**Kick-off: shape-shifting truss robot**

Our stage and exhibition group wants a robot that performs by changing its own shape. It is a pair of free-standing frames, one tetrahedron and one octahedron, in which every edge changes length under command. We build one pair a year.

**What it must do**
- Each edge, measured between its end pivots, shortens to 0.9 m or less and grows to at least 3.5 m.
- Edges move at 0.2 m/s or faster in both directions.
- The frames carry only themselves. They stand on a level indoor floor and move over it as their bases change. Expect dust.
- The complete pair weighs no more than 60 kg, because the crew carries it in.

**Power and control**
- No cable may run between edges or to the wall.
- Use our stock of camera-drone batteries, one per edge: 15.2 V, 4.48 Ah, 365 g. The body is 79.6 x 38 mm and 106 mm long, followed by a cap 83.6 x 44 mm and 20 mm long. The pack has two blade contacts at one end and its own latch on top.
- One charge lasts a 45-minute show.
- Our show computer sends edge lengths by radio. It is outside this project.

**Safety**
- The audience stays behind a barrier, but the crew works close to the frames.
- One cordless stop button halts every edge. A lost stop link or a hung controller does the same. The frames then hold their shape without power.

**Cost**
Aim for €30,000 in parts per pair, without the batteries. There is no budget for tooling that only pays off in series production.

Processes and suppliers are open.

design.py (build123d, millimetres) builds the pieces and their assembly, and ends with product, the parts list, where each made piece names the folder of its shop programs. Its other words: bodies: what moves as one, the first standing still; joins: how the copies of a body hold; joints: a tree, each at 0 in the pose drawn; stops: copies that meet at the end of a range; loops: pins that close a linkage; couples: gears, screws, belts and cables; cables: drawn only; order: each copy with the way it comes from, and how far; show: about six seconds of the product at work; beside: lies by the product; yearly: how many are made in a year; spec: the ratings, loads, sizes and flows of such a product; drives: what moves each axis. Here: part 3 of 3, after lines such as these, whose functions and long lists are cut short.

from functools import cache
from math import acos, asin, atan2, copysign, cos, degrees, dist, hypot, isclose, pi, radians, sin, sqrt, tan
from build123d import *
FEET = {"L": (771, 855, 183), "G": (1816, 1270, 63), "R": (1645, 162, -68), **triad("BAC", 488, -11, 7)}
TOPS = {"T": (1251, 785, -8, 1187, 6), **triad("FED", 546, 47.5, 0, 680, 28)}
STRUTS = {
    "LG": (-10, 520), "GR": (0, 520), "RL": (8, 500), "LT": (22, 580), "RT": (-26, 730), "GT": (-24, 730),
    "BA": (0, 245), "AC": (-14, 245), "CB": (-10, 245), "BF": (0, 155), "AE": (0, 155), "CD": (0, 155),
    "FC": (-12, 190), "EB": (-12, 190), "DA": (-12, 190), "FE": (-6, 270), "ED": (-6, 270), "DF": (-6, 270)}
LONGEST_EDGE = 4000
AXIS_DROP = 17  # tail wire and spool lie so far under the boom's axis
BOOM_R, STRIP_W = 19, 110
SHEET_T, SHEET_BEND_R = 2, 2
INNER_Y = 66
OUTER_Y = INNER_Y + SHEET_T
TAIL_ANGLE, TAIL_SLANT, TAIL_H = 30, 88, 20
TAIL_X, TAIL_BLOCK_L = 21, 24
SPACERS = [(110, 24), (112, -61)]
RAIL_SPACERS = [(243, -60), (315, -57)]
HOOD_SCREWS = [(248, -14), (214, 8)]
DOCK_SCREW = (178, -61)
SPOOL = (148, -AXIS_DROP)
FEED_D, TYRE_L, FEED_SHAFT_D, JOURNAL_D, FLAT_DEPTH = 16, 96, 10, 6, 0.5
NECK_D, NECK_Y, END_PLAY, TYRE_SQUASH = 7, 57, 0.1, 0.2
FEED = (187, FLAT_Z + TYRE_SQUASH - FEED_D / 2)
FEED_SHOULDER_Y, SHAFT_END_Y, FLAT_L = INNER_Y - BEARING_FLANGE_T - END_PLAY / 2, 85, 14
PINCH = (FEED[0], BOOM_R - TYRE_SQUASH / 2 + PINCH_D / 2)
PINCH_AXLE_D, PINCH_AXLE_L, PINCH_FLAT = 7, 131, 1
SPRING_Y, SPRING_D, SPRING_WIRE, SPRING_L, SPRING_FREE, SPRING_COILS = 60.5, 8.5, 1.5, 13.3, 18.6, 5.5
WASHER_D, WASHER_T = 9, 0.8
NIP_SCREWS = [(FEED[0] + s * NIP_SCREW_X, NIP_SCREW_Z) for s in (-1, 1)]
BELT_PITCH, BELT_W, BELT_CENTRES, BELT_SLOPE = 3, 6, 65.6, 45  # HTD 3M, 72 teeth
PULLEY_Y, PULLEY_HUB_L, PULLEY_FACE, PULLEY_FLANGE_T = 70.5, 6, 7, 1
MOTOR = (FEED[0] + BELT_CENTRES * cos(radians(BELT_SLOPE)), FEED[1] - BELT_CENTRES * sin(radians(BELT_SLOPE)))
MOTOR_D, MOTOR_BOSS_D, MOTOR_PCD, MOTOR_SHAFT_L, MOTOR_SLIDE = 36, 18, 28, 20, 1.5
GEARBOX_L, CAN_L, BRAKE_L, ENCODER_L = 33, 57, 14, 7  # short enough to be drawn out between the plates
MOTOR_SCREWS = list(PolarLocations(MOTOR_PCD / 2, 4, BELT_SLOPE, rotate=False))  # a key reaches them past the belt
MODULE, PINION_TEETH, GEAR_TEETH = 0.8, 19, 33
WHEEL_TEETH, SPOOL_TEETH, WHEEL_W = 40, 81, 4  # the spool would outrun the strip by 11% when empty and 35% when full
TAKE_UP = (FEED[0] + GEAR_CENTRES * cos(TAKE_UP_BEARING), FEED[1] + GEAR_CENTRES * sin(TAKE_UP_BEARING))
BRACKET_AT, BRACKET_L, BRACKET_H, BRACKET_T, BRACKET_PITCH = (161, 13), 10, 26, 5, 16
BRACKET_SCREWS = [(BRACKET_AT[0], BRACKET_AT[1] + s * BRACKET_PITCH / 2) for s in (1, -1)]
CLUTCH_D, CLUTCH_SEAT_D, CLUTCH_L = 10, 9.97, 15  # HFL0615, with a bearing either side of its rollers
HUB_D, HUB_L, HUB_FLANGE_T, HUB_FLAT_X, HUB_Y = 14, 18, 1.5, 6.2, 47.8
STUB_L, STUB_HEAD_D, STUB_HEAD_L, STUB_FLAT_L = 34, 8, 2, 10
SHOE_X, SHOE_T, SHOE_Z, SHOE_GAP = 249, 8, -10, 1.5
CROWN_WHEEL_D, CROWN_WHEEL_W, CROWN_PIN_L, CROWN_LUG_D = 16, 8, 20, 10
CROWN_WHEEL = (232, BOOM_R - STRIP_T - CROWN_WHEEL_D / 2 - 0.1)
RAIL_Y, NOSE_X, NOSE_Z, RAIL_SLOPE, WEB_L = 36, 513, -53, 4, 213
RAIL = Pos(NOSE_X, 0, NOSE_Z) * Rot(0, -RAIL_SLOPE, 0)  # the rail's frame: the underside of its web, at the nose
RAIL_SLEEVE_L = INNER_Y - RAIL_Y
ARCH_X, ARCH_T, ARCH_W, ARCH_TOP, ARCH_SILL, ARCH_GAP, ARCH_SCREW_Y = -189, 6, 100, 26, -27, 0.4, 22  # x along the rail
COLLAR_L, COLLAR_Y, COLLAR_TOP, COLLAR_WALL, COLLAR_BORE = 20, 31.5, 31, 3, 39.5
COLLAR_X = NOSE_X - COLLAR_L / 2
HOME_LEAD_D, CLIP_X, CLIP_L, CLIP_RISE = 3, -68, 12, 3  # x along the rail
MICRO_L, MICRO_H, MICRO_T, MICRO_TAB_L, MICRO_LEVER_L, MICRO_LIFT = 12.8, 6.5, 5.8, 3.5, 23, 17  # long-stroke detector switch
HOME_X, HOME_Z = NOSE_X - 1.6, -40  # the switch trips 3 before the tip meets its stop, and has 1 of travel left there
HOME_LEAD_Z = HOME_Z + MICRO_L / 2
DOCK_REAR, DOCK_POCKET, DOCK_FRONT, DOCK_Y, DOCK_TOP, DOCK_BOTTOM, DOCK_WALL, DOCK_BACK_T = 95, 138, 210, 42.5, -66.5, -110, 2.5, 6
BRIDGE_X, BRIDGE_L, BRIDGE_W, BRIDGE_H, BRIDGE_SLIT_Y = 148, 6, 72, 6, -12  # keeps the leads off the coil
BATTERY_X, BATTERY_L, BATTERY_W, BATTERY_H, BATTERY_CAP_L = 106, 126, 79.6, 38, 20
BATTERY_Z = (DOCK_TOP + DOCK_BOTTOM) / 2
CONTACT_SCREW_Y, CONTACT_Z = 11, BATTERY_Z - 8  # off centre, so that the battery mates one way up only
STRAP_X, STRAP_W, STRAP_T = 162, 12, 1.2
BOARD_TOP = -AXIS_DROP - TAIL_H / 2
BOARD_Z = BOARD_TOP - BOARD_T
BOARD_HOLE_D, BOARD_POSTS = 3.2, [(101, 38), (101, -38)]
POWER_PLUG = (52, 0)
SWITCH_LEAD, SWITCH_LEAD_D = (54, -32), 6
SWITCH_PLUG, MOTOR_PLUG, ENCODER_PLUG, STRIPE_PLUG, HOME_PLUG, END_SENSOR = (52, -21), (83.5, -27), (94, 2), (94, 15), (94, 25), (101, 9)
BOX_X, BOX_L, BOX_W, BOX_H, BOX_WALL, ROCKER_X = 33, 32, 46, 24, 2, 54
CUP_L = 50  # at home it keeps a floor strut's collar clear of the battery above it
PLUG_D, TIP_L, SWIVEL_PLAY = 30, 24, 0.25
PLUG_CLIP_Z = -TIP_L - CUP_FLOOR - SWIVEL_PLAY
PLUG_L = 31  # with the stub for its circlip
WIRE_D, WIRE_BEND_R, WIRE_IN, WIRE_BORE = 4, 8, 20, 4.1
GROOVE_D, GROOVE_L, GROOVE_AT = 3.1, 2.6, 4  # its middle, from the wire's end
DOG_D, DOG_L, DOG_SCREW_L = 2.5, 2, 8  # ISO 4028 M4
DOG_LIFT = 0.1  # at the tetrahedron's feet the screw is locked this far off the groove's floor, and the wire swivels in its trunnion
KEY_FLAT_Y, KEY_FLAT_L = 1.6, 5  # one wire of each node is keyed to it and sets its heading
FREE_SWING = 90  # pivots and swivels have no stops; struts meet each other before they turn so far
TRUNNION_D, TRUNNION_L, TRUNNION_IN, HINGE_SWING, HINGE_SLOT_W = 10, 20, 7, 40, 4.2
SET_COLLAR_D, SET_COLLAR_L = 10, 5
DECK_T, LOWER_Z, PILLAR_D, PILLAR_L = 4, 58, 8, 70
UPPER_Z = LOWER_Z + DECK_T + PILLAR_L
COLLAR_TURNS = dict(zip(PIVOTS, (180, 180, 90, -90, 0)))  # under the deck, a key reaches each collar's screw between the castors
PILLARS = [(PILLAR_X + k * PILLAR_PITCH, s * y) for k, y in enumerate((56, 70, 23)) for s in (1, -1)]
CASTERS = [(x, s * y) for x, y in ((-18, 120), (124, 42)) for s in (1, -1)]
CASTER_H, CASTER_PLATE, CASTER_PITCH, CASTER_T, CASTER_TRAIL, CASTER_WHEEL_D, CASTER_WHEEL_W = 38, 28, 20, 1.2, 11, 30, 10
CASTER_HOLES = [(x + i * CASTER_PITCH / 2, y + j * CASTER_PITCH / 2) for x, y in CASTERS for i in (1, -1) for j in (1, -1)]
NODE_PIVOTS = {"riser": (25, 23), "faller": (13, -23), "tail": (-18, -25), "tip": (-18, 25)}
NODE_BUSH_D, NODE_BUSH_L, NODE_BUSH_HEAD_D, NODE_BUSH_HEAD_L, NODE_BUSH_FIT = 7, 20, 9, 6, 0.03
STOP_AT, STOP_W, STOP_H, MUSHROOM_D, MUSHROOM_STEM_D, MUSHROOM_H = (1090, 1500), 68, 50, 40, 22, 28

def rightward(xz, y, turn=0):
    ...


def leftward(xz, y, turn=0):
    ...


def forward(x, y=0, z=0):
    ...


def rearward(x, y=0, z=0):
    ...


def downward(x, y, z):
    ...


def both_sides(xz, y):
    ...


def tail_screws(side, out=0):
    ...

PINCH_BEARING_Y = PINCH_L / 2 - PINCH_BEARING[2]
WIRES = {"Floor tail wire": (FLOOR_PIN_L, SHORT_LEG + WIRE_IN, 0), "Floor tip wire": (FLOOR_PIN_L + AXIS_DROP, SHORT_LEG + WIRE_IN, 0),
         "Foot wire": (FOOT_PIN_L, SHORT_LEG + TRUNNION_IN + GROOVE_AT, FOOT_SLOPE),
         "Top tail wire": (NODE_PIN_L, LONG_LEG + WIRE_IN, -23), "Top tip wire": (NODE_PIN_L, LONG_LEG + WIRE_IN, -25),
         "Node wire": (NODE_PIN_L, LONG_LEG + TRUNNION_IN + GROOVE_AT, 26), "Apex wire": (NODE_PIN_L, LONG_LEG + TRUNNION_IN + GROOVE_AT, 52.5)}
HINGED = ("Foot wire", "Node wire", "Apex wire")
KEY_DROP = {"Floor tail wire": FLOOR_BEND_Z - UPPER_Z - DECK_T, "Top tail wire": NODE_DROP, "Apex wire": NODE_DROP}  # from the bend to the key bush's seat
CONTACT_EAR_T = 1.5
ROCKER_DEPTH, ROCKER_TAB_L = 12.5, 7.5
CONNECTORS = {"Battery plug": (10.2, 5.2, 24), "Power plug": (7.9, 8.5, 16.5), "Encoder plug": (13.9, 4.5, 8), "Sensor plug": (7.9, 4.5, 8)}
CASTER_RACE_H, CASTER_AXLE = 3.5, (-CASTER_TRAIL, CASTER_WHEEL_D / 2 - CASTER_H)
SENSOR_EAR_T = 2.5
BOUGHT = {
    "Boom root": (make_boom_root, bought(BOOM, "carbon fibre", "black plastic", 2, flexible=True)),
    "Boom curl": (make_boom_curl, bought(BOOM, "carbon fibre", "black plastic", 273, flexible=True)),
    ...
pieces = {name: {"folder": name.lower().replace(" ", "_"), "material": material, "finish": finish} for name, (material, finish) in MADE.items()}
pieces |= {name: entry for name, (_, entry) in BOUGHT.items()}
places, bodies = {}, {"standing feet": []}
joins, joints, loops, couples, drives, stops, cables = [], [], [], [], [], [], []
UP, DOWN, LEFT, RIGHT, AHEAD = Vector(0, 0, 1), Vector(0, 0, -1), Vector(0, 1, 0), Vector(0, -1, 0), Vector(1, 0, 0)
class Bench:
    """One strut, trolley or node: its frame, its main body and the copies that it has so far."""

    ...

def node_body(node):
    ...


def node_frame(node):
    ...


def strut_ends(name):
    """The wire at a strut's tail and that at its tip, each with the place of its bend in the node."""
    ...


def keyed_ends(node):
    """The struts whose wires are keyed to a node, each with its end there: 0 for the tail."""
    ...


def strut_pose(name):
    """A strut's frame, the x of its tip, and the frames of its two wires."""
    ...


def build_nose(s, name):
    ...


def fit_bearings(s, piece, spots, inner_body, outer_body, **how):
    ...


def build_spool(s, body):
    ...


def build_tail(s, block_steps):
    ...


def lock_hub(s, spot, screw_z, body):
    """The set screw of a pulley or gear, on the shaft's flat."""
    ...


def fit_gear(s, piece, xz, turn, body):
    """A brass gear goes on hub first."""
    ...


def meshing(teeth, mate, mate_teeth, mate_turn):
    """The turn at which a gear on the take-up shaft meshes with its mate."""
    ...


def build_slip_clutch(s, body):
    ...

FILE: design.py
def build_right_side(s, feed, body):
    def at(y):
        return rightward(TAKE_UP, -y, turn)

    turn = meshing(GEAR_TEETH, FEED, PINION_TEETH, 90)
    steps = s.put("Right plate", rightward((0, 0), -INNER_Y))
    steps += s.put("Clinch nut", [leftward(xz, -INNER_Y) for xz in BRACKET_SCREWS])
    steps += s.put("Drag ring", leftward(SPOOL, -INNER_Y))
    joins.append([s["Drag ring"], s["Right plate"], "glue"])
    roller = s.put("Feed shaft", rightward(FEED, 0, 90), body=feed) + s.put("Feed tyre", rightward(FEED, TYRE_L / 2), travel=2 * INNER_Y + 5, body=feed)
    roller += fit_bearings(s, "Feed bearing", both_sides(FEED, FEED_SHOULDER_Y), feed, None, travel=25)
    steps += s.group(feed, roller, LEFT, 25)
    steps += s.group(body + " block", s.put("Take up block", rightward((0, 0), -OUTER_Y)) + s.put("Take up bush", at(INNER_Y)), RIGHT, 25)
    steps += s.put("Button M3x10", [rightward(xz, -OUTER_Y - BRACKET_T) for xz in BRACKET_SCREWS])
    steps += s.group(body + " clutch", build_slip_clutch(s, body), DOWN, 20) + s.put("Take up shaft", at(HUB_Y + HUB_L - CLUTCH_L), LEFT, STUB_L + 6, body)
    s.join("Clinch nut", "Right plate", "press")
    s.join("Take up bush", "Take up block", "press")
    return steps + fit_gear(s, "Take up gear", TAKE_UP, turn, body)


def build_hood(s):
    steps = s.put("Hood") + s.put("Stripe sensor", Pos(SHOE_X, 0), AHEAD) + s.put("Tapping 2.9x9.5", forward(SHOE_X + SENSOR_EAR_T))
    steps += s.put("Crown wheel", leftward(CROWN_WHEEL, 0), -AHEAD) + s.put("Crown pin", leftward(CROWN_WHEEL, -CROWN_PIN_L / 2), path=[s.direction(LEFT * (CROWN_PIN_L + 2)), s.direction(DOWN * 40)])
    s.join("Crown pin", "Hood", "glue")
    return steps


def fit_collar(spot, body, **how):
    bench = Bench(spot, body)
    return bench.put("Set collar", **how) + bench.put("Set screw M3x4", forward(WIRE_D / 2 + 4, 0, SET_COLLAR_L / 2), travel=5)


def key_seat(name, end):
    """The frame of a keyed wire's bush."""
    return strut_pose(name)[2][end] * downward(0, 0, -KEY_DROP[strut_ends(name)[end][0]])


def wire_seat(name, end):
    """The frame in a wire's groove: x along its leg, z toward its set screw, which for a hinged wire is the trunnion's axis."""
    piece, (frame, _, frames) = strut_ends(name)[end][0], strut_pose(name)
    _, reach, slope = WIRES[piece]
    groove = Plane(frames[end] * Rot(0, -slope, 0) * Pos(reach - GROOVE_AT, 0))
    screw = (-frame.y_axis.direction, groove.y_dir) if piece in HINGED else (frame.z_axis.direction, -frame.z_axis.direction)
    return Plane(groove.origin, groove.x_dir - screw[end] * groove.x_dir.dot(screw[end]), screw[end])


def fit_wire(s, name, end, body, strut_body):
    """A strut's tail block or tip plug with its wire: the wire's bench, the steps on the bench, and those that lock the wire in its node afterwards."""
    node, (piece, (x, y, _)), (_, tip_x, frames) = name[end], strut_ends(name)[end], strut_pose(name)
    wire, seat = Bench(frames[end], body), wire_seat(name, end)
    swivels = (name[1], end) == ("T", 0)
    holder = Bench(seat.location, f"{name} trunnion" if swivels else body)
    if piece in HINGED:
        roll = s.direction(RIGHT).get_signed_angle(seat.z_dir, s.direction(AHEAD))
        first = s.put("Hinge plug", forward(tip_x) * Rot(0, 0, roll), body=strut_body) if end else s.put("Hinge block")
        first += holder.put("Trunnion", Rot(0, 0, 90), travel=2 * TRUNNION_L)
    else:
        first = s.put("Tip plug", forward(tip_x), body=strut_body) if end else s.put("Tail block") + s.put("Tail bush", rearward(TAIL_X, 0, -AXIS_DROP))
        if not end:
            s.join("Tail bush", "Tail block", "press")
    pin, _, slope = WIRES[piece]
    first += wire.put(piece, way=-AHEAD.rotate(Axis.Y, -slope), travel=WIRE_IN + 5) + holder.put("Dog screw", Pos(0, 0, GROOVE_D / 2 + DOG_SCREW_L + DOG_LIFT * swivels), travel=30)
    if swivels:
        holder.join("Dog screw", "Trunnion", "glue")  # high-strength thread-locker
    if node in TOPS:
        pivot = node_frame(node) * Pos(x, y) * Rot(0, 0, degrees(atan2(y, x)))
        near, far, way_in = -NODE_BUSH_HEAD_L - SET_COLLAR_L, NODE_BUSH_L - NODE_BUSH_HEAD_L + END_PLAY, {"way": UP, "travel": 25}
    else:
        pivot = node_frame(node) * Pos(x, y) * Rot(0, 0, COLLAR_TURNS[x, y])
        near, far, way_in = UPPER_Z + DECK_T, LOWER_Z - END_PLAY - SET_COLLAR_L, {"path": [DOWN * 12, node_frame(node).x_axis.direction * -150]}
    last, keyed = fit_collar(pivot * Pos(0, 0, far), body, **way_in), (name, end) in keyed_ends(node)
    if keyed:
        last = Bench(key_seat(name, end), body).put("Set screw M4x5", rightward((0, -NODE_BUSH_HEAD_L / 2), -KEY_FLAT_Y - 5), travel=6) + last
    if node == "T" or not keyed:
        first += fit_collar(pivot * Pos(0, 0, near), body, way=UP if node in TOPS else DOWN, travel=pin)
    return wire, first, last

def wire_up(s, boom, tip_x):
    def lead(d, colour, *points):
        cables.append({"d": d, "finish": f"{colour} rubber", "through": [[s.body, s.point(*p[:3]), s.direction(Vector(p[3:]).normalized())] for p in points]})

    def under_spool(plug, piece, y):
        return [(*plug, BOARD_Z - CONNECTORS[piece][2], *DOWN), (110, y, -54.5, *AHEAD), (BRIDGE_X, y, DOCK_TOP + BRIDGE_H / 2, *AHEAD), (200, y, -62, *AHEAD)]

    def on_web(x, rise):
        return (*(RAIL * Pos(x, 0, SHEET_T + rise)).position, *RAIL.x_axis.direction)

    motor_end = INNER_Y - GEARBOX_L - CAN_L - BRAKE_L - ENCODER_L
    tabs_z = BOARD_TOP + TAIL_H + BOX_H - ROCKER_DEPTH - ROCKER_TAB_L
    lead(4, "white", (DOCK_REAR + DOCK_BACK_T, 0, CONTACT_Z, -1, 0, 0), (88, 0, CONTACT_Z, -1, 0, 0), (62, 0, -102, -1, 0, 0), (46, 0, -84, *UP), (*POWER_PLUG, BOARD_Z - CONNECTORS["Battery plug"][2], *UP))
    lead(3, "black", (ROCKER_X, -7, tabs_z, *DOWN), (ROCKER_X, -20, -14, *RIGHT), (*SWITCH_LEAD, BOARD_TOP, *DOWN), (53, -38, -47, *DOWN), (52, -30, -56, *LEFT), (*SWITCH_PLUG, BOARD_Z - CONNECTORS["Power plug"][2], *UP))
    lead(3, "black", *under_spool(MOTOR_PLUG, "Power plug", MOTOR_PLUG[1]), (MOTOR[0], -20, MOTOR[1] - MOTOR_D / 2, *UP))
    lead(3, "grey", *under_spool(ENCODER_PLUG, "Encoder plug", ENCODER_PLUG[1])[:3], (195, -28, -52, 1, -1, 0.6), (MOTOR[0] - MOTOR_D / 2 + 2, motor_end + ENCODER_L / 2, MOTOR[1], *AHEAD))
    lead(2, "grey", *under_spool(STRIPE_PLUG, "Sensor plug", STRIPE_PLUG[1])[:3], (190, 26, -42, 1, 0, 1), (MOTOR[0], 18, -14, *AHEAD), (SHOE_X + 1.2, 0, -5, *UP))
    lead(HOME_LEAD_D, "white", *under_spool(HOME_PLUG, "Sensor plug", 30), (RAIL_SPACERS[0][0], 26, -66, *AHEAD), on_web(-WEB_L, HOME_LEAD_D / 2), on_web(ARCH_X, HOME_LEAD_D / 2),
         on_web(CLIP_X, CLIP_RISE), (NOSE_X - COLLAR_L, 0, HOME_LEAD_Z, *AHEAD), (HOME_X - MICRO_H - MICRO_TAB_L, 0, HOME_LEAD_Z, *AHEAD))
    cables.append({"d": 2 * BOOM_R - 1, "finish": "black plastic", "through": [[s.body, s.point(COLLAR_X, 0, 0), s.direction(AHEAD)], [boom, s.point(tip_x - CUP_L, 0, 0), s.direction(AHEAD)]]})


reached = {"standing feet"}


def hinge(name, on, moves, at, axis, **more):
    joints.append({"name": name, "type": "hinge", "on": on, "moves": moves, "at": at, "axis": axis, **more})


def trunnion_joint(s, name, end, wire, on, moves):
    """Where a slanting strut changes its slope against a node."""
    joint, seat = f"{name} {('tail', 'tip')[end]} hinge", wire_seat(name, end)
    middle = s.direction(-AHEAD if end else AHEAD).get_signed_angle(seat.x_dir, seat.z_dir)
    swing = [round(middle + side * HINGE_SWING, 1) for side in (-1, 1)]
    hinge(joint, on, moves, seat.origin, -seat.z_dir if end else seat.z_dir, range=swing)
    stops.extend({"joint": joint, "at": at, "between": [wire[strut_ends(name)[end][0]], s["Hinge plug" if end else "Hinge block"]]} for at in swing)


def build_strut(name):
    """Gives the group that builds a strut on the bench, and the steps that lock its tail and its tip in their nodes."""
    (tail, tip), (frame, tip_x, wire_frames) = name, strut_pose(name)
    housing, boom, swivel, motor, feed, pinch, take_up, spool, tail_body, tip_body = [
        f"{name} {part}" for part in ("housing", "boom", "swivel", "motor", "feed roller", "pinch roller", "take-up", "spool", "tail wire", "tip wire")]
    slanting = (tail in FEET) != (tip in FEET)
    swivel = swivel if "T" not in name and (tail in TOPS or tip in TOPS) else boom
    if not slanting:
        housing, tail_body, tip_body = node_body(tail), node_body(tail), swivel
    elif tip == "T":
        tip_body = node_body(tip)
    s, tube = Bench(frame, housing), f"Boom tube {STRUTS[name][1]}"

    steps = s.put("Left plate", rightward((0, 0), OUTER_Y)) + s.put("Drag ring", rightward(SPOOL, INNER_Y))
    joins.append([s["Drag ring"], s["Left plate"], "glue"])
    steps += s.put({"Gearmotor": None, "Motor shaft": motor}, leftward(MOTOR, INNER_Y), RIGHT, 25)
    steps += s.put("Button M3x8", [leftward(MOTOR, OUTER_Y) * p for p in MOTOR_SCREWS])
    steps += s.put("Cross spacer", [rightward(xz, 0) for xz in SPACERS])
    steps += s.put("Button M4x10", [leftward(xz, OUTER_Y) for xz in SPACERS])
    steps += s.put("Rail sleeve", [rightward(xz, RAIL_Y + RAIL_SLEEVE_L / 2) for xz in RAIL_SPACERS])
    steps += s.group(f"{name} nose", build_nose(s, name), RIGHT, 10)
    steps += s.put("Button M4x40", [leftward(xz, OUTER_Y) for xz in RAIL_SPACERS], travel=45)
    steps += s.group(f"{name} dock", s.put("Dock") + s.put("Battery contacts", forward(DOCK_REAR + DOCK_BACK_T, 0, CONTACT_Z), travel=45)
                     + s.put("Tapping 2.2x6.5", [forward(DOCK_REAR + DOCK_BACK_T + CONTACT_EAR_T, y, CONTACT_Z) for y in (CONTACT_SCREW_Y, -CONTACT_SCREW_Y)], travel=45), RIGHT, 2 * OUTER_Y)
    tail_wire, tail_steps, tail_lock = fit_wire(s, name, 0, tail_body, housing)
    steps += [{"group": f"{name} tail", "steps": build_tail(s, s.group(f"{name} tail block", tail_steps, UP, 15))},
              {"put": [f"@{name} tail"], "path": [s.direction(UP * 3), s.direction(RIGHT * 2 * INNER_Y)]}]
    steps += s.put("Button M4x10", tail_screws(1, SHEET_T))
    steps += s.put("Tapping 2.9x9.5", [Pos(x, y, BOARD_TOP) for x, y in BOARD_POSTS])
    steps += s.group(spool, build_spool(s, spool), RIGHT, 2 * OUTER_Y)
    steps += s.put("Washer M4", leftward(SPOOL, OUTER_Y)) + s.put("Cap M4x10", leftward(SPOOL, OUTER_Y + WASHER_T))
    steps += s.put("Rail sleeve", [rightward(xz, -RAIL_Y - RAIL_SLEEVE_L / 2) for xz in RAIL_SPACERS])
    steps += s.group(f"{name} right side", build_right_side(s, feed, take_up), RIGHT, 25)
    steps += s.put("Button M4x10", [rightward(xz, -OUTER_Y) for xz in SPACERS])
    steps += s.put("Button M4x40", [rightward(xz, -OUTER_Y) for xz in RAIL_SPACERS], travel=45)
    steps += s.put("Washer M4", rightward(SPOOL, -OUTER_Y)) + s.put("Cap M4x10", rightward(SPOOL, -OUTER_Y - WASHER_T))
    steps += s.put("Button M4x10", tail_screws(-1, SHEET_T))
    steps += s.put("Tapping 2.9x9.5", both_sides(DOCK_SCREW, OUTER_Y))
    steps += s.put("Nip block", [rightward((FEED[0], 0), INNER_Y), leftward((FEED[0], 0), -INNER_Y, 180)], UP)
    steps += s.put("Button M3x8", [p for xz in NIP_SCREWS for p in both_sides(xz, OUTER_Y)])
    roller = s.put("Pinch roller", rightward(PINCH, 0), body=pinch) + s.put("Pinch axle", rightward(PINCH, 0, 90), travel=2 * INNER_Y)
    roller += fit_bearings(s, "Pinch bearing", both_sides(PINCH, PINCH_BEARING_Y), None, pinch, travel=20)
    steps += s.group(pinch, roller, UP, 15)
    steps += s.group(f"{name} hood", build_hood(s), UP, 60)
    steps += s.put("Tapping 2.9x9.5", [p for xz in HOOD_SCREWS for p in both_sides(xz, OUTER_Y)])
    # The strip is threaded while the nip is slack and the feed roller turns freely. It runs through the curl, which stays with the housing
    steps += s.put("Boom curl", in_place="threaded")
    steps[-1]["put"] += s.put(tube, Pos(tip_x, 0), body=boom)[0]["put"]
    for piece, z in (("Pinch spring", 0), ("Spring cap", SPRING_L), ("Button M3x25", SPRING_L + WASHER_T)):
        steps += s.put(piece, [Pos(PINCH[0], y, PINCH[1] + PINCH_FLAT + z) for y in (SPRING_Y, -SPRING_Y)], travel=30)
    steps += fit_gear(s, "Pinion", FEED, 90, feed)
    # The belt is laid round both pulleys on the bench, and the three go onto their shafts together.
    feed_hub, motor_hub = leftward(FEED, PULLEY_Y, 90), leftward(MOTOR, PULLEY_Y)
    belt = s.put("Feed pulley", feed_hub, body=feed) + s.put("Motor pulley", motor_hub, body=motor)
    belt += s.put("Belt", rightward(FEED, PULLEY_Y + PULLEY_HUB_L + PULLEY_FLANGE_T + PULLEY_FACE / 2, -BELT_SLOPE), in_place="wound")
    steps += s.group(f"{name} belt", belt, LEFT, 18) + lock_hub(s, feed_hub, PULLEY_HUB_L / 2, feed) + lock_hub(s, motor_hub, PULLEY_HUB_L / 2, motor)
    tip_wire, tip_steps, tip_lock = fit_wire(s, name, 1, tip_body, swivel)
    tip_steps += s.put("Tip cup", forward(tip_x), -AHEAD, PLUG_L + 2, boom)
    if swivel == boom:
        s.join("Hinge plug" if slanting else "Tip plug", "Tip cup", "glue")
    else:
        tip_steps += s.put("Circlip", rearward(tip_x + PLUG_CLIP_Z), travel=CUP_L, body=swivel)
    steps += s.group(f"{name} tip", tip_steps, AHEAD, CUP_L)
    steps += s.put({"Battery": None, "Battery cells": None, "Battery gauge": None}, Pos(BATTERY_X, 0, BATTERY_Z), AHEAD, 40)
    steps += s.put("Strap", Pos(STRAP_X, 0, DOCK_TOP), in_place="tied")
    for piece, other, how in (("Feed tyre", "Feed shaft", "glue"), ("Feed bearing inner", "Feed shaft", "press"), ("Pinch bearing outer", "Pinch roller", "press"),
                              ("Tip cup", tube, "glue"), ("Battery", "Dock", "snap"), ("Strap", "Dock", "tie"), ("Strap", "Battery", "tie")):  # the strap closes by hook and loop
        s.join(piece, other, how)

    # Floor struts stay level. Top struts hold their nodes' lean, and have a swivel and a pivot at the tip.
    # Slanting struts have two hinges, a swivel, and a pivot in each node but the apex.
    start, end = [wire.position for wire in wire_frames]
    home, swing = round(NOSE_X + CUP_L - tip_x, 1), [-FREE_SWING, FREE_SWING]
    if slanting:
        hinge(f"{name} tail pivot", node_body(tail), tail_body, start, tail_wire.direction(UP), range=swing)
        trunnion = f"{name} trunnion" if tip == "T" else tail_body
        if tip == "T":
            hinge(f"{name} swivel", tail_body, trunnion, wire_seat(name, 0).origin, wire_seat(name, 0).x_dir, range=swing)
        trunnion_joint(s, name, 0, tail_wire, trunnion, housing)
    joints.append({"name": boom, "type": "slide", "on": housing, "moves": boom, "at": s.point(COLLAR_X, 0, 0), "axis": s.direction(AHEAD), "range": [home, round(LONGEST_EDGE - (end - start).length)]})
    if swivel != boom:
        hinge(swivel, boom, swivel, s.point(tip_x - TIP_L / 2, 0, 0), s.direction(AHEAD), range=swing)
    if tip_body in reached:  # the apex: the trunnion bears at both of its ends, and has the same slot and stops as the others
        seat = wire_seat(name, 1)
        loops.extend({"between": [swivel, tip_body], "at": seat.offset(side * TRUNNION_L / 2).origin, "axis": seat.z_dir} for side in (1, -1))
    elif slanting:
        trunnion_joint(s, name, 1, tip_wire, swivel, tip_body)
    if tip_body != node_body(tip) and node_body(tip) in reached:  # the wire bears at two heights
        x, y, _ = strut_ends(name)[1][1]
        heights = (-NODE_BUSH_HEAD_L, NODE_BUSH_L - NODE_BUSH_HEAD_L) if tip in TOPS else (LOWER_Z, UPPER_Z + DECK_T)
        loops.extend({"between": [tip_body, node_body(tip)], "at": (node_frame(tip) * Pos(x, y, z)).position, "axis": tip_wire.direction(UP)} for z in heights)
    elif tip_body != node_body(tip):
        hinge(f"{name} tip pivot", tip_body, node_body(tip), end, tip_wire.direction(UP), range=swing)
    reached.add(node_body(tip))
    for body, (x, z), y in ((feed, FEED, 0), (motor, MOTOR, INNER_Y), (take_up, TAKE_UP, -OUTER_Y), (spool, SPOOL, 0), (pinch, PINCH, 0)):
        hinge(body, housing, body, s.point(x, y, z), s.direction(LEFT))
    couples.extend([{"follows": feed, "drive": boom, "between": [s["Feed tyre"], s[tube]], "friction": True},
                    {"follows": pinch, "drive": boom, "between": [s["Pinch roller"], s[tube]], "friction": True},
                    {"follows": motor, "drive": feed, "between": [s["Motor pulley"], s["Feed pulley"]], "belt": s["Belt"]},
                    {"follows": take_up, "drive": feed, "between": [s["Take up gear"], s["Pinion"]], "ratio": -PINION_TEETH / GEAR_TEETH},
                    {"follows": spool, "drive": take_up, "between": [s["Spool gear"], s["Take up wheel"]], "ratio": -WHEEL_TEETH / SPOOL_TEETH}])
    # 0.45 N m through 20:36 on the 16 tyre give 100 N, of which rollers and spool take 10. In even shapes, weight asks 45 N.
    drives.append({"joint": boom, "by": [s["Gearmotor"], s["Motor shaft"]], "rated": 90, "peak": 115, "speed": 350, "brake": True})
    stops.append({"joint": boom, "at": home, "between": [s["Tip cup"], s["Collar"]]})  # outward, the end sensor blocks the motor's bridge
    wire_up(s, boom, tip_x)
    return {"group": f"strut {name}", "steps": steps}, tail_lock, tip_lock


def build_trolley(node):
    t = Bench(node_frame(node), node_body(node))
    steps = t.put("Lower deck", Pos(0, 0, LOWER_Z))
    steps += t.put("Pillar", [Pos(x, y, LOWER_Z + DECK_T) for x, y in PILLARS])
    steps += t.put("Button M4x12", [downward(x, y, LOWER_Z) for x, y in PILLARS])
    steps += t.group(f"deck {node}", t.put("Upper deck", Pos(0, 0, UPPER_Z)) + t.put("Key bush", t.frame.inverse() * key_seat(*keyed_ends(node)[0]), UP, 20), UP, 15)
    t.join("Key bush", "Upper deck", "press")
    steps += t.put("Sunk M4x12", [Pos(x, y, UPPER_Z + DECK_T) for x, y in PILLARS])
    steps += t.put("Standoff", [downward(x, y, LOWER_Z) for x, y in CASTER_HOLES])
    for k, (x, y) in enumerate(CASTERS, 1):
        fork, wheel, axle = f"caster {node}{k}", f"wheel {node}{k}", (x + CASTER_AXLE[0], CASTER_H + CASTER_AXLE[1])
        caster = t.put({"Caster plate": None, "Caster fork": fork}, Pos(x, y, CASTER_H), DOWN)
        caster[0]["put"] += t.put("Caster wheel", leftward(axle, y), body=wheel)[0]["put"]
        steps += caster
        # Fork and wheel hang loose on their rivets: nothing drives, sets or stops them.
        casters.extend([{"name": fork, "type": "hinge", "on": t.body, "moves": fork, "at": t.point(x, y, CASTER_H - CASTER_RACE_H), "axis": UP, "slack": True},
                        {"name": wheel, "type": "hinge", "on": fork, "moves": wheel, "at": t.point(axle[0], y, axle[1]), "axis": t.direction(LEFT), "slack": True}])
    steps += t.put("Button M3x6", [downward(x, y, CASTER_H - CASTER_T) for x, y in CASTER_HOLES], travel=7)
    return t.group(f"trolley {node}", steps, DOWN, 100)


def build_node(node):
    n = Bench(node_frame(node), node_body(node))
    plate = "Apex plate" if node == "T" else "Node plate"
    steps = n.put(plate) + n.put("Key bush", [n.frame.inverse() * key_seat(*end) for end in keyed_ends(node)], DOWN, 20)
    n.join("Key bush", plate, "press")
    if node != "T":
        steps += n.put("Node bush", [Pos(*xy) for end, xy in NODE_PIVOTS.items() if end != "tail"], DOWN, 20)
        n.join("Node bush", plate, "press")
    return n.group(f"node {node}", steps, UP, 45)


casters = []
nodes = {node: build_trolley(node) if node in FEET else build_node(node) for node in FEET | TOPS}
struts = {name: build_strut(name) for name in STRUTS}


def bring(name, way, travel, **how):
    return [struts[name][0], {"put": [f"@strut {name}"], "from": way, "travel": travel, **how}]


def lock(names):
    """The last collars and key screws of these nodes."""
    return [step for node in names for name in STRUTS for end in (0, 1) if name[end] == node for step in struts[name][1 + end]]


# The tetrahedron is built upward: its slanting struts lean on a trestle until the apex is on.
order = nodes["L"] + nodes["G"] + nodes["R"]
for name in ("LG", "GR", "RL"):
    order += bring(name, UP, 100)
for name in ("LT", "RT", "GT"):
    order += bring(name, UP, 100, turn={"at": strut_pose(name)[2][0].position, "axis": UP, "angle": 15})
order += nodes["T"] + lock("TLGR")
# The octahedron is built downward: its top struts lie on trestles, and each slanting strut is pushed up into its node and rested on a block.
for name in ("FE", "ED", "DF"):
    order += bring(name, UP, 15)
order += nodes["F"] + nodes["E"] + nodes["D"]
for name, node in zip(("FC", "EB", "DA", "BF", "AE", "CD"), "FEDFED"):
    order += bring(name, -node_frame(node).z_axis.direction, 45)
order += lock("FED")
for name in ("BA", "AC", "CB"):
    order += bring(name, DOWN, 15)
order += nodes["B"] + nodes["A"] + nodes["C"] + lock("BAC")
stop_button = Bench(Pos(*STOP_AT), "standing feet").put({"Stop transmitter": None, "Stop button": None})
order += stop_button


def reshape(seconds, floor, slant, top, **single):
    paid = {name: (floor, slant, top)[sum(node in TOPS for node in name)] for name in STRUTS} | single
    return {"move": {f"{name} boom": length for name, length in paid.items()}, "seconds": seconds}


product = {
    "name": "Shape-shifting truss robot", "yearly": 1, "pieces": pieces, "bodies": bodies, "joins": joins, "joints": joints + casters, "loops": loops,
    "couples": couples, "drives": drives, "stops": stops, "order": order, "beside": stop_button[0]["put"],
    # Each strut is a circuit of its own, commanded by radio.
    # 15.2 V, 3.7 A rated, 5 A peak: battery, dock contacts, white lead, J1, 7 A fuse, suppressor D7, J2, black lead, main switch.
    # 15.2 V motor rail: from the main switch through stop relay K1. R17 charges it before K1 closes, and U3 reads it back.
    # Stop button: its transmitter reaches every strut's stop receiver, J9, whose contact feeds K1's coil and the brake and opens when
    # the button is pressed or out of reach. Watchdog U5 holds the other end of both, and lets go if the controller hangs.
    # 3.3 V, 0.5 A: converter U2, for the controller and radio U3, the watchdog, the encoder and the sensors.
    # Motor: H-bridge Q3 to Q6 with driver U1 on the motor rail, J3, black lead; shunt R4 holds it to 4.6 A, which is 115 N.
    # Brake (0.2 A): from J9's contact, J4, grey lead, Q7 and Q1 in series. Encoder: U3, J4, the same lead.
    # Stripe sensor: U3, J5, thin grey lead. Home switch: U3, J6, thin white lead in the nose rail. End sensor: U3, J8, soldered to the board.
    # Through D10 and D9, these two also block the bridge toward their end of the stroke.
    "cables": cables,
    "show": [reshape(1.8, 0, 600, 0, LT=1850, RT=1700, GT=1700), reshape(1.4, 250, 500, 150, LT=1200, RT=750, GT=750, AE=750, EB=750),
             reshape(1.2, 400, 650, 800), reshape(1.8, 1750, 1700, 1750)],
    "spec": {"grams": 51000, "volts": 15.2}}

if __name__ == "__main__":
    def copies(piece):
        shape = BOUGHT[piece][0]() if piece in BOUGHT else globals()["make_" + pieces[piece]["folder"]]()
        return [place * shape for place in places[piece]]

    assembly = Compound(children=[
        *copies("Left plate"),  # Left plate
        *copies("Right plate"),  # Right plate
        *copies("Nose rail"),  # Nose rail
        *copies("Tail block"),  # Tail block
        *copies("Cross spacer"),  # Cross spacer
        *copies("Rail spacer"),  # Rail spacer
        *copies("Hood"),  # Hood
        *copies("Dock"),  # Dock
        *copies("Switch box"),  # Switch box
        *copies("Board"),  # Board
        *copies("Arch guide"),  # Arch guide
        *copies("Edge post"),  # Edge post
        *copies("Collar"),  # Collar
        *copies("Guide roller"),  # Guide roller
        *copies("Spool drum"),  # Spool drum
        *copies("Root clamp"),  # Root clamp
        *copies("Spool flange"),  # Spool flange
        *copies("Spool axle"),  # Spool axle
        *copies("Drag ring"),  # Drag ring
        *copies("Feed shaft"),  # Feed shaft
        *copies("Feed tyre"),  # Feed tyre
        *copies("Pinch axle"),  # Pinch axle
        *copies("Pinch roller"),  # Pinch roller
        *copies("Pinch spring"),  # Pinch spring
        *copies("Pinion"),  # Pinion
        *copies("Take up gear"),  # Take up gear
        *copies("Take up block"),  # Take up block
        *copies("Take up shaft"),  # Take up shaft
        *copies("Take up wheel"),  # Take up wheel
        *copies("Take up hub"),  # Take up hub
        *copies("Tip plug"),  # Tip plug
        *copies("Tip cup"),  # Tip cup
        *copies("Tail pod"),  # Tail pod
        *copies("Lower deck"),  # Lower deck
        *copies("Upper deck"),  # Upper deck
        *copies("Pillar"),  # Pillar
        *copies("Node plate"),  # Node plate
        *copies("Apex plate"),  # Apex plate
        *copies("Node bush"),  # Node bush
        *copies("Key bush"),  # Key bush
        *copies("Hinge block"),  # Hinge block
        *copies("Hinge plug"),  # Hinge plug
        *copies("Trunnion"),  # Trunnion
        *copies("Rail sleeve"),  # Rail sleeve
        *copies("Nip block"),  # Nip block
        *copies("Crown wheel"),  # Crown wheel
        *copies("Spool gear"),  # Spool gear
        *copies("Slip washer"),  # Slip washer
        *copies("Slip spring"),  # Slip spring
        *copies("Floor tail wire"),  # Floor tail wire
        *copies("Floor tip wire"),  # Floor tip wire
        *copies("Foot wire"),  # Foot wire
        *copies("Top tail wire"),  # Top tail wire
        *copies("Top tip wire"),  # Top tip wire
        *copies("Node wire"),  # Node wire
        *copies("Apex wire"),  # Apex wire
        *copies("Boom root"),  # Boom root
        *copies("Boom curl"),  # Boom curl
        *copies("Boom tube 520"),  # Boom tube 520
        *copies("Boom tube 500"),  # Boom tube 500
        *copies("Boom tube 580"),  # Boom tube 580
        *copies("Boom tube 730"),  # Boom tube 730
        *copies("Boom tube 245"),  # Boom tube 245
        *copies("Boom tube 155"),  # Boom tube 155
        *copies("Boom tube 190"),  # Boom tube 190
        *copies("Boom tube 270"),  # Boom tube 270
        *copies("Gearmotor"),  # Gearmotor
        *copies("Motor shaft"),  # Motor shaft
        *copies("Motor pulley"),  # Motor pulley
        *copies("Feed pulley"),  # Feed pulley
        *copies("Belt"),  # Belt
        *copies("Spool bearing inner"),  # Spool bearing inner
        *copies("Spool bearing outer"),  # Spool bearing outer
        *copies("Feed bearing inner"),  # Feed bearing inner
        *copies("Feed bearing outer"),  # Feed bearing outer
        *copies("Pinch bearing inner"),  # Pinch bearing inner
        *copies("Pinch bearing outer"),  # Pinch bearing outer
        *copies("Take up bush"),  # Take up bush
        *copies("One way clutch"),  # One way clutch
        *copies("Circlip"),  # Circlip
        *copies("Spring cap"),  # Spring cap
        *copies("Washer M4"),  # Washer M4
        *copies("Tail bush"),  # Tail bush
        *copies("Crown pin"),  # Crown pin
        *copies("Guide pin"),  # Guide pin
        *copies("Spool pin"),  # Spool pin
        *copies("Clinch nut"),  # Clinch nut
        *copies("Lead clip"),  # Lead clip
        *copies("Battery"),  # Battery
        *copies("Battery cells"),  # Battery cells
        *copies("Battery gauge"),  # Battery gauge
        *copies("Battery contacts"),  # Battery contacts
        *copies("Strap"),  # Strap
        *copies("Main switch"),  # Main switch
        *copies("Rocker"),  # Rocker
        *copies("Home switch"),  # Home switch
        *copies("End sensor"),  # End sensor
        *copies("Stop receiver"),  # Stop receiver
        *copies("Stop transmitter"),  # Stop transmitter
        *copies("Stop button"),  # Stop button
        *copies("Stripe sensor"),  # Stripe sensor
        *copies("Battery plug"),  # Battery plug
        *copies("Power plug"),  # Power plug
        *copies("Encoder plug"),  # Encoder plug
        *copies("Sensor plug"),  # Sensor plug
        *copies("Set collar"),  # Set collar
        *copies("Caster plate"),  # Caster plate
        *copies("Caster fork"),  # Caster fork
        *copies("Caster wheel"),  # Caster wheel
        *copies("Standoff"),  # Standoff
        *copies("Button M3x6"),  # Button M3x6
        *copies("Button M3x8"),  # Button M3x8
        *copies("Button M3x10"),  # Button M3x10
        *copies("Button M3x25"),  # Button M3x25
        *copies("Button M4x10"),  # Button M4x10
        *copies("Button M4x12"),  # Button M4x12
        *copies("Button M4x40"),  # Button M4x40
        *copies("Cap M4x10"),  # Cap M4x10
        *copies("Sunk M3x10"),  # Sunk M3x10
        *copies("Sunk M4x12"),  # Sunk M4x12
        *copies("Set screw M3x4"),  # Set screw M3x4
        *copies("Set screw M4x5"),  # Set screw M4x5
        *copies("Dog screw"),  # Dog screw
        *copies("Tapping 2.9x9.5"),  # Tapping 2.9x9.5
        *copies("Tapping 2.2x6.5"),  # Tapping 2.2x6.5
    ])
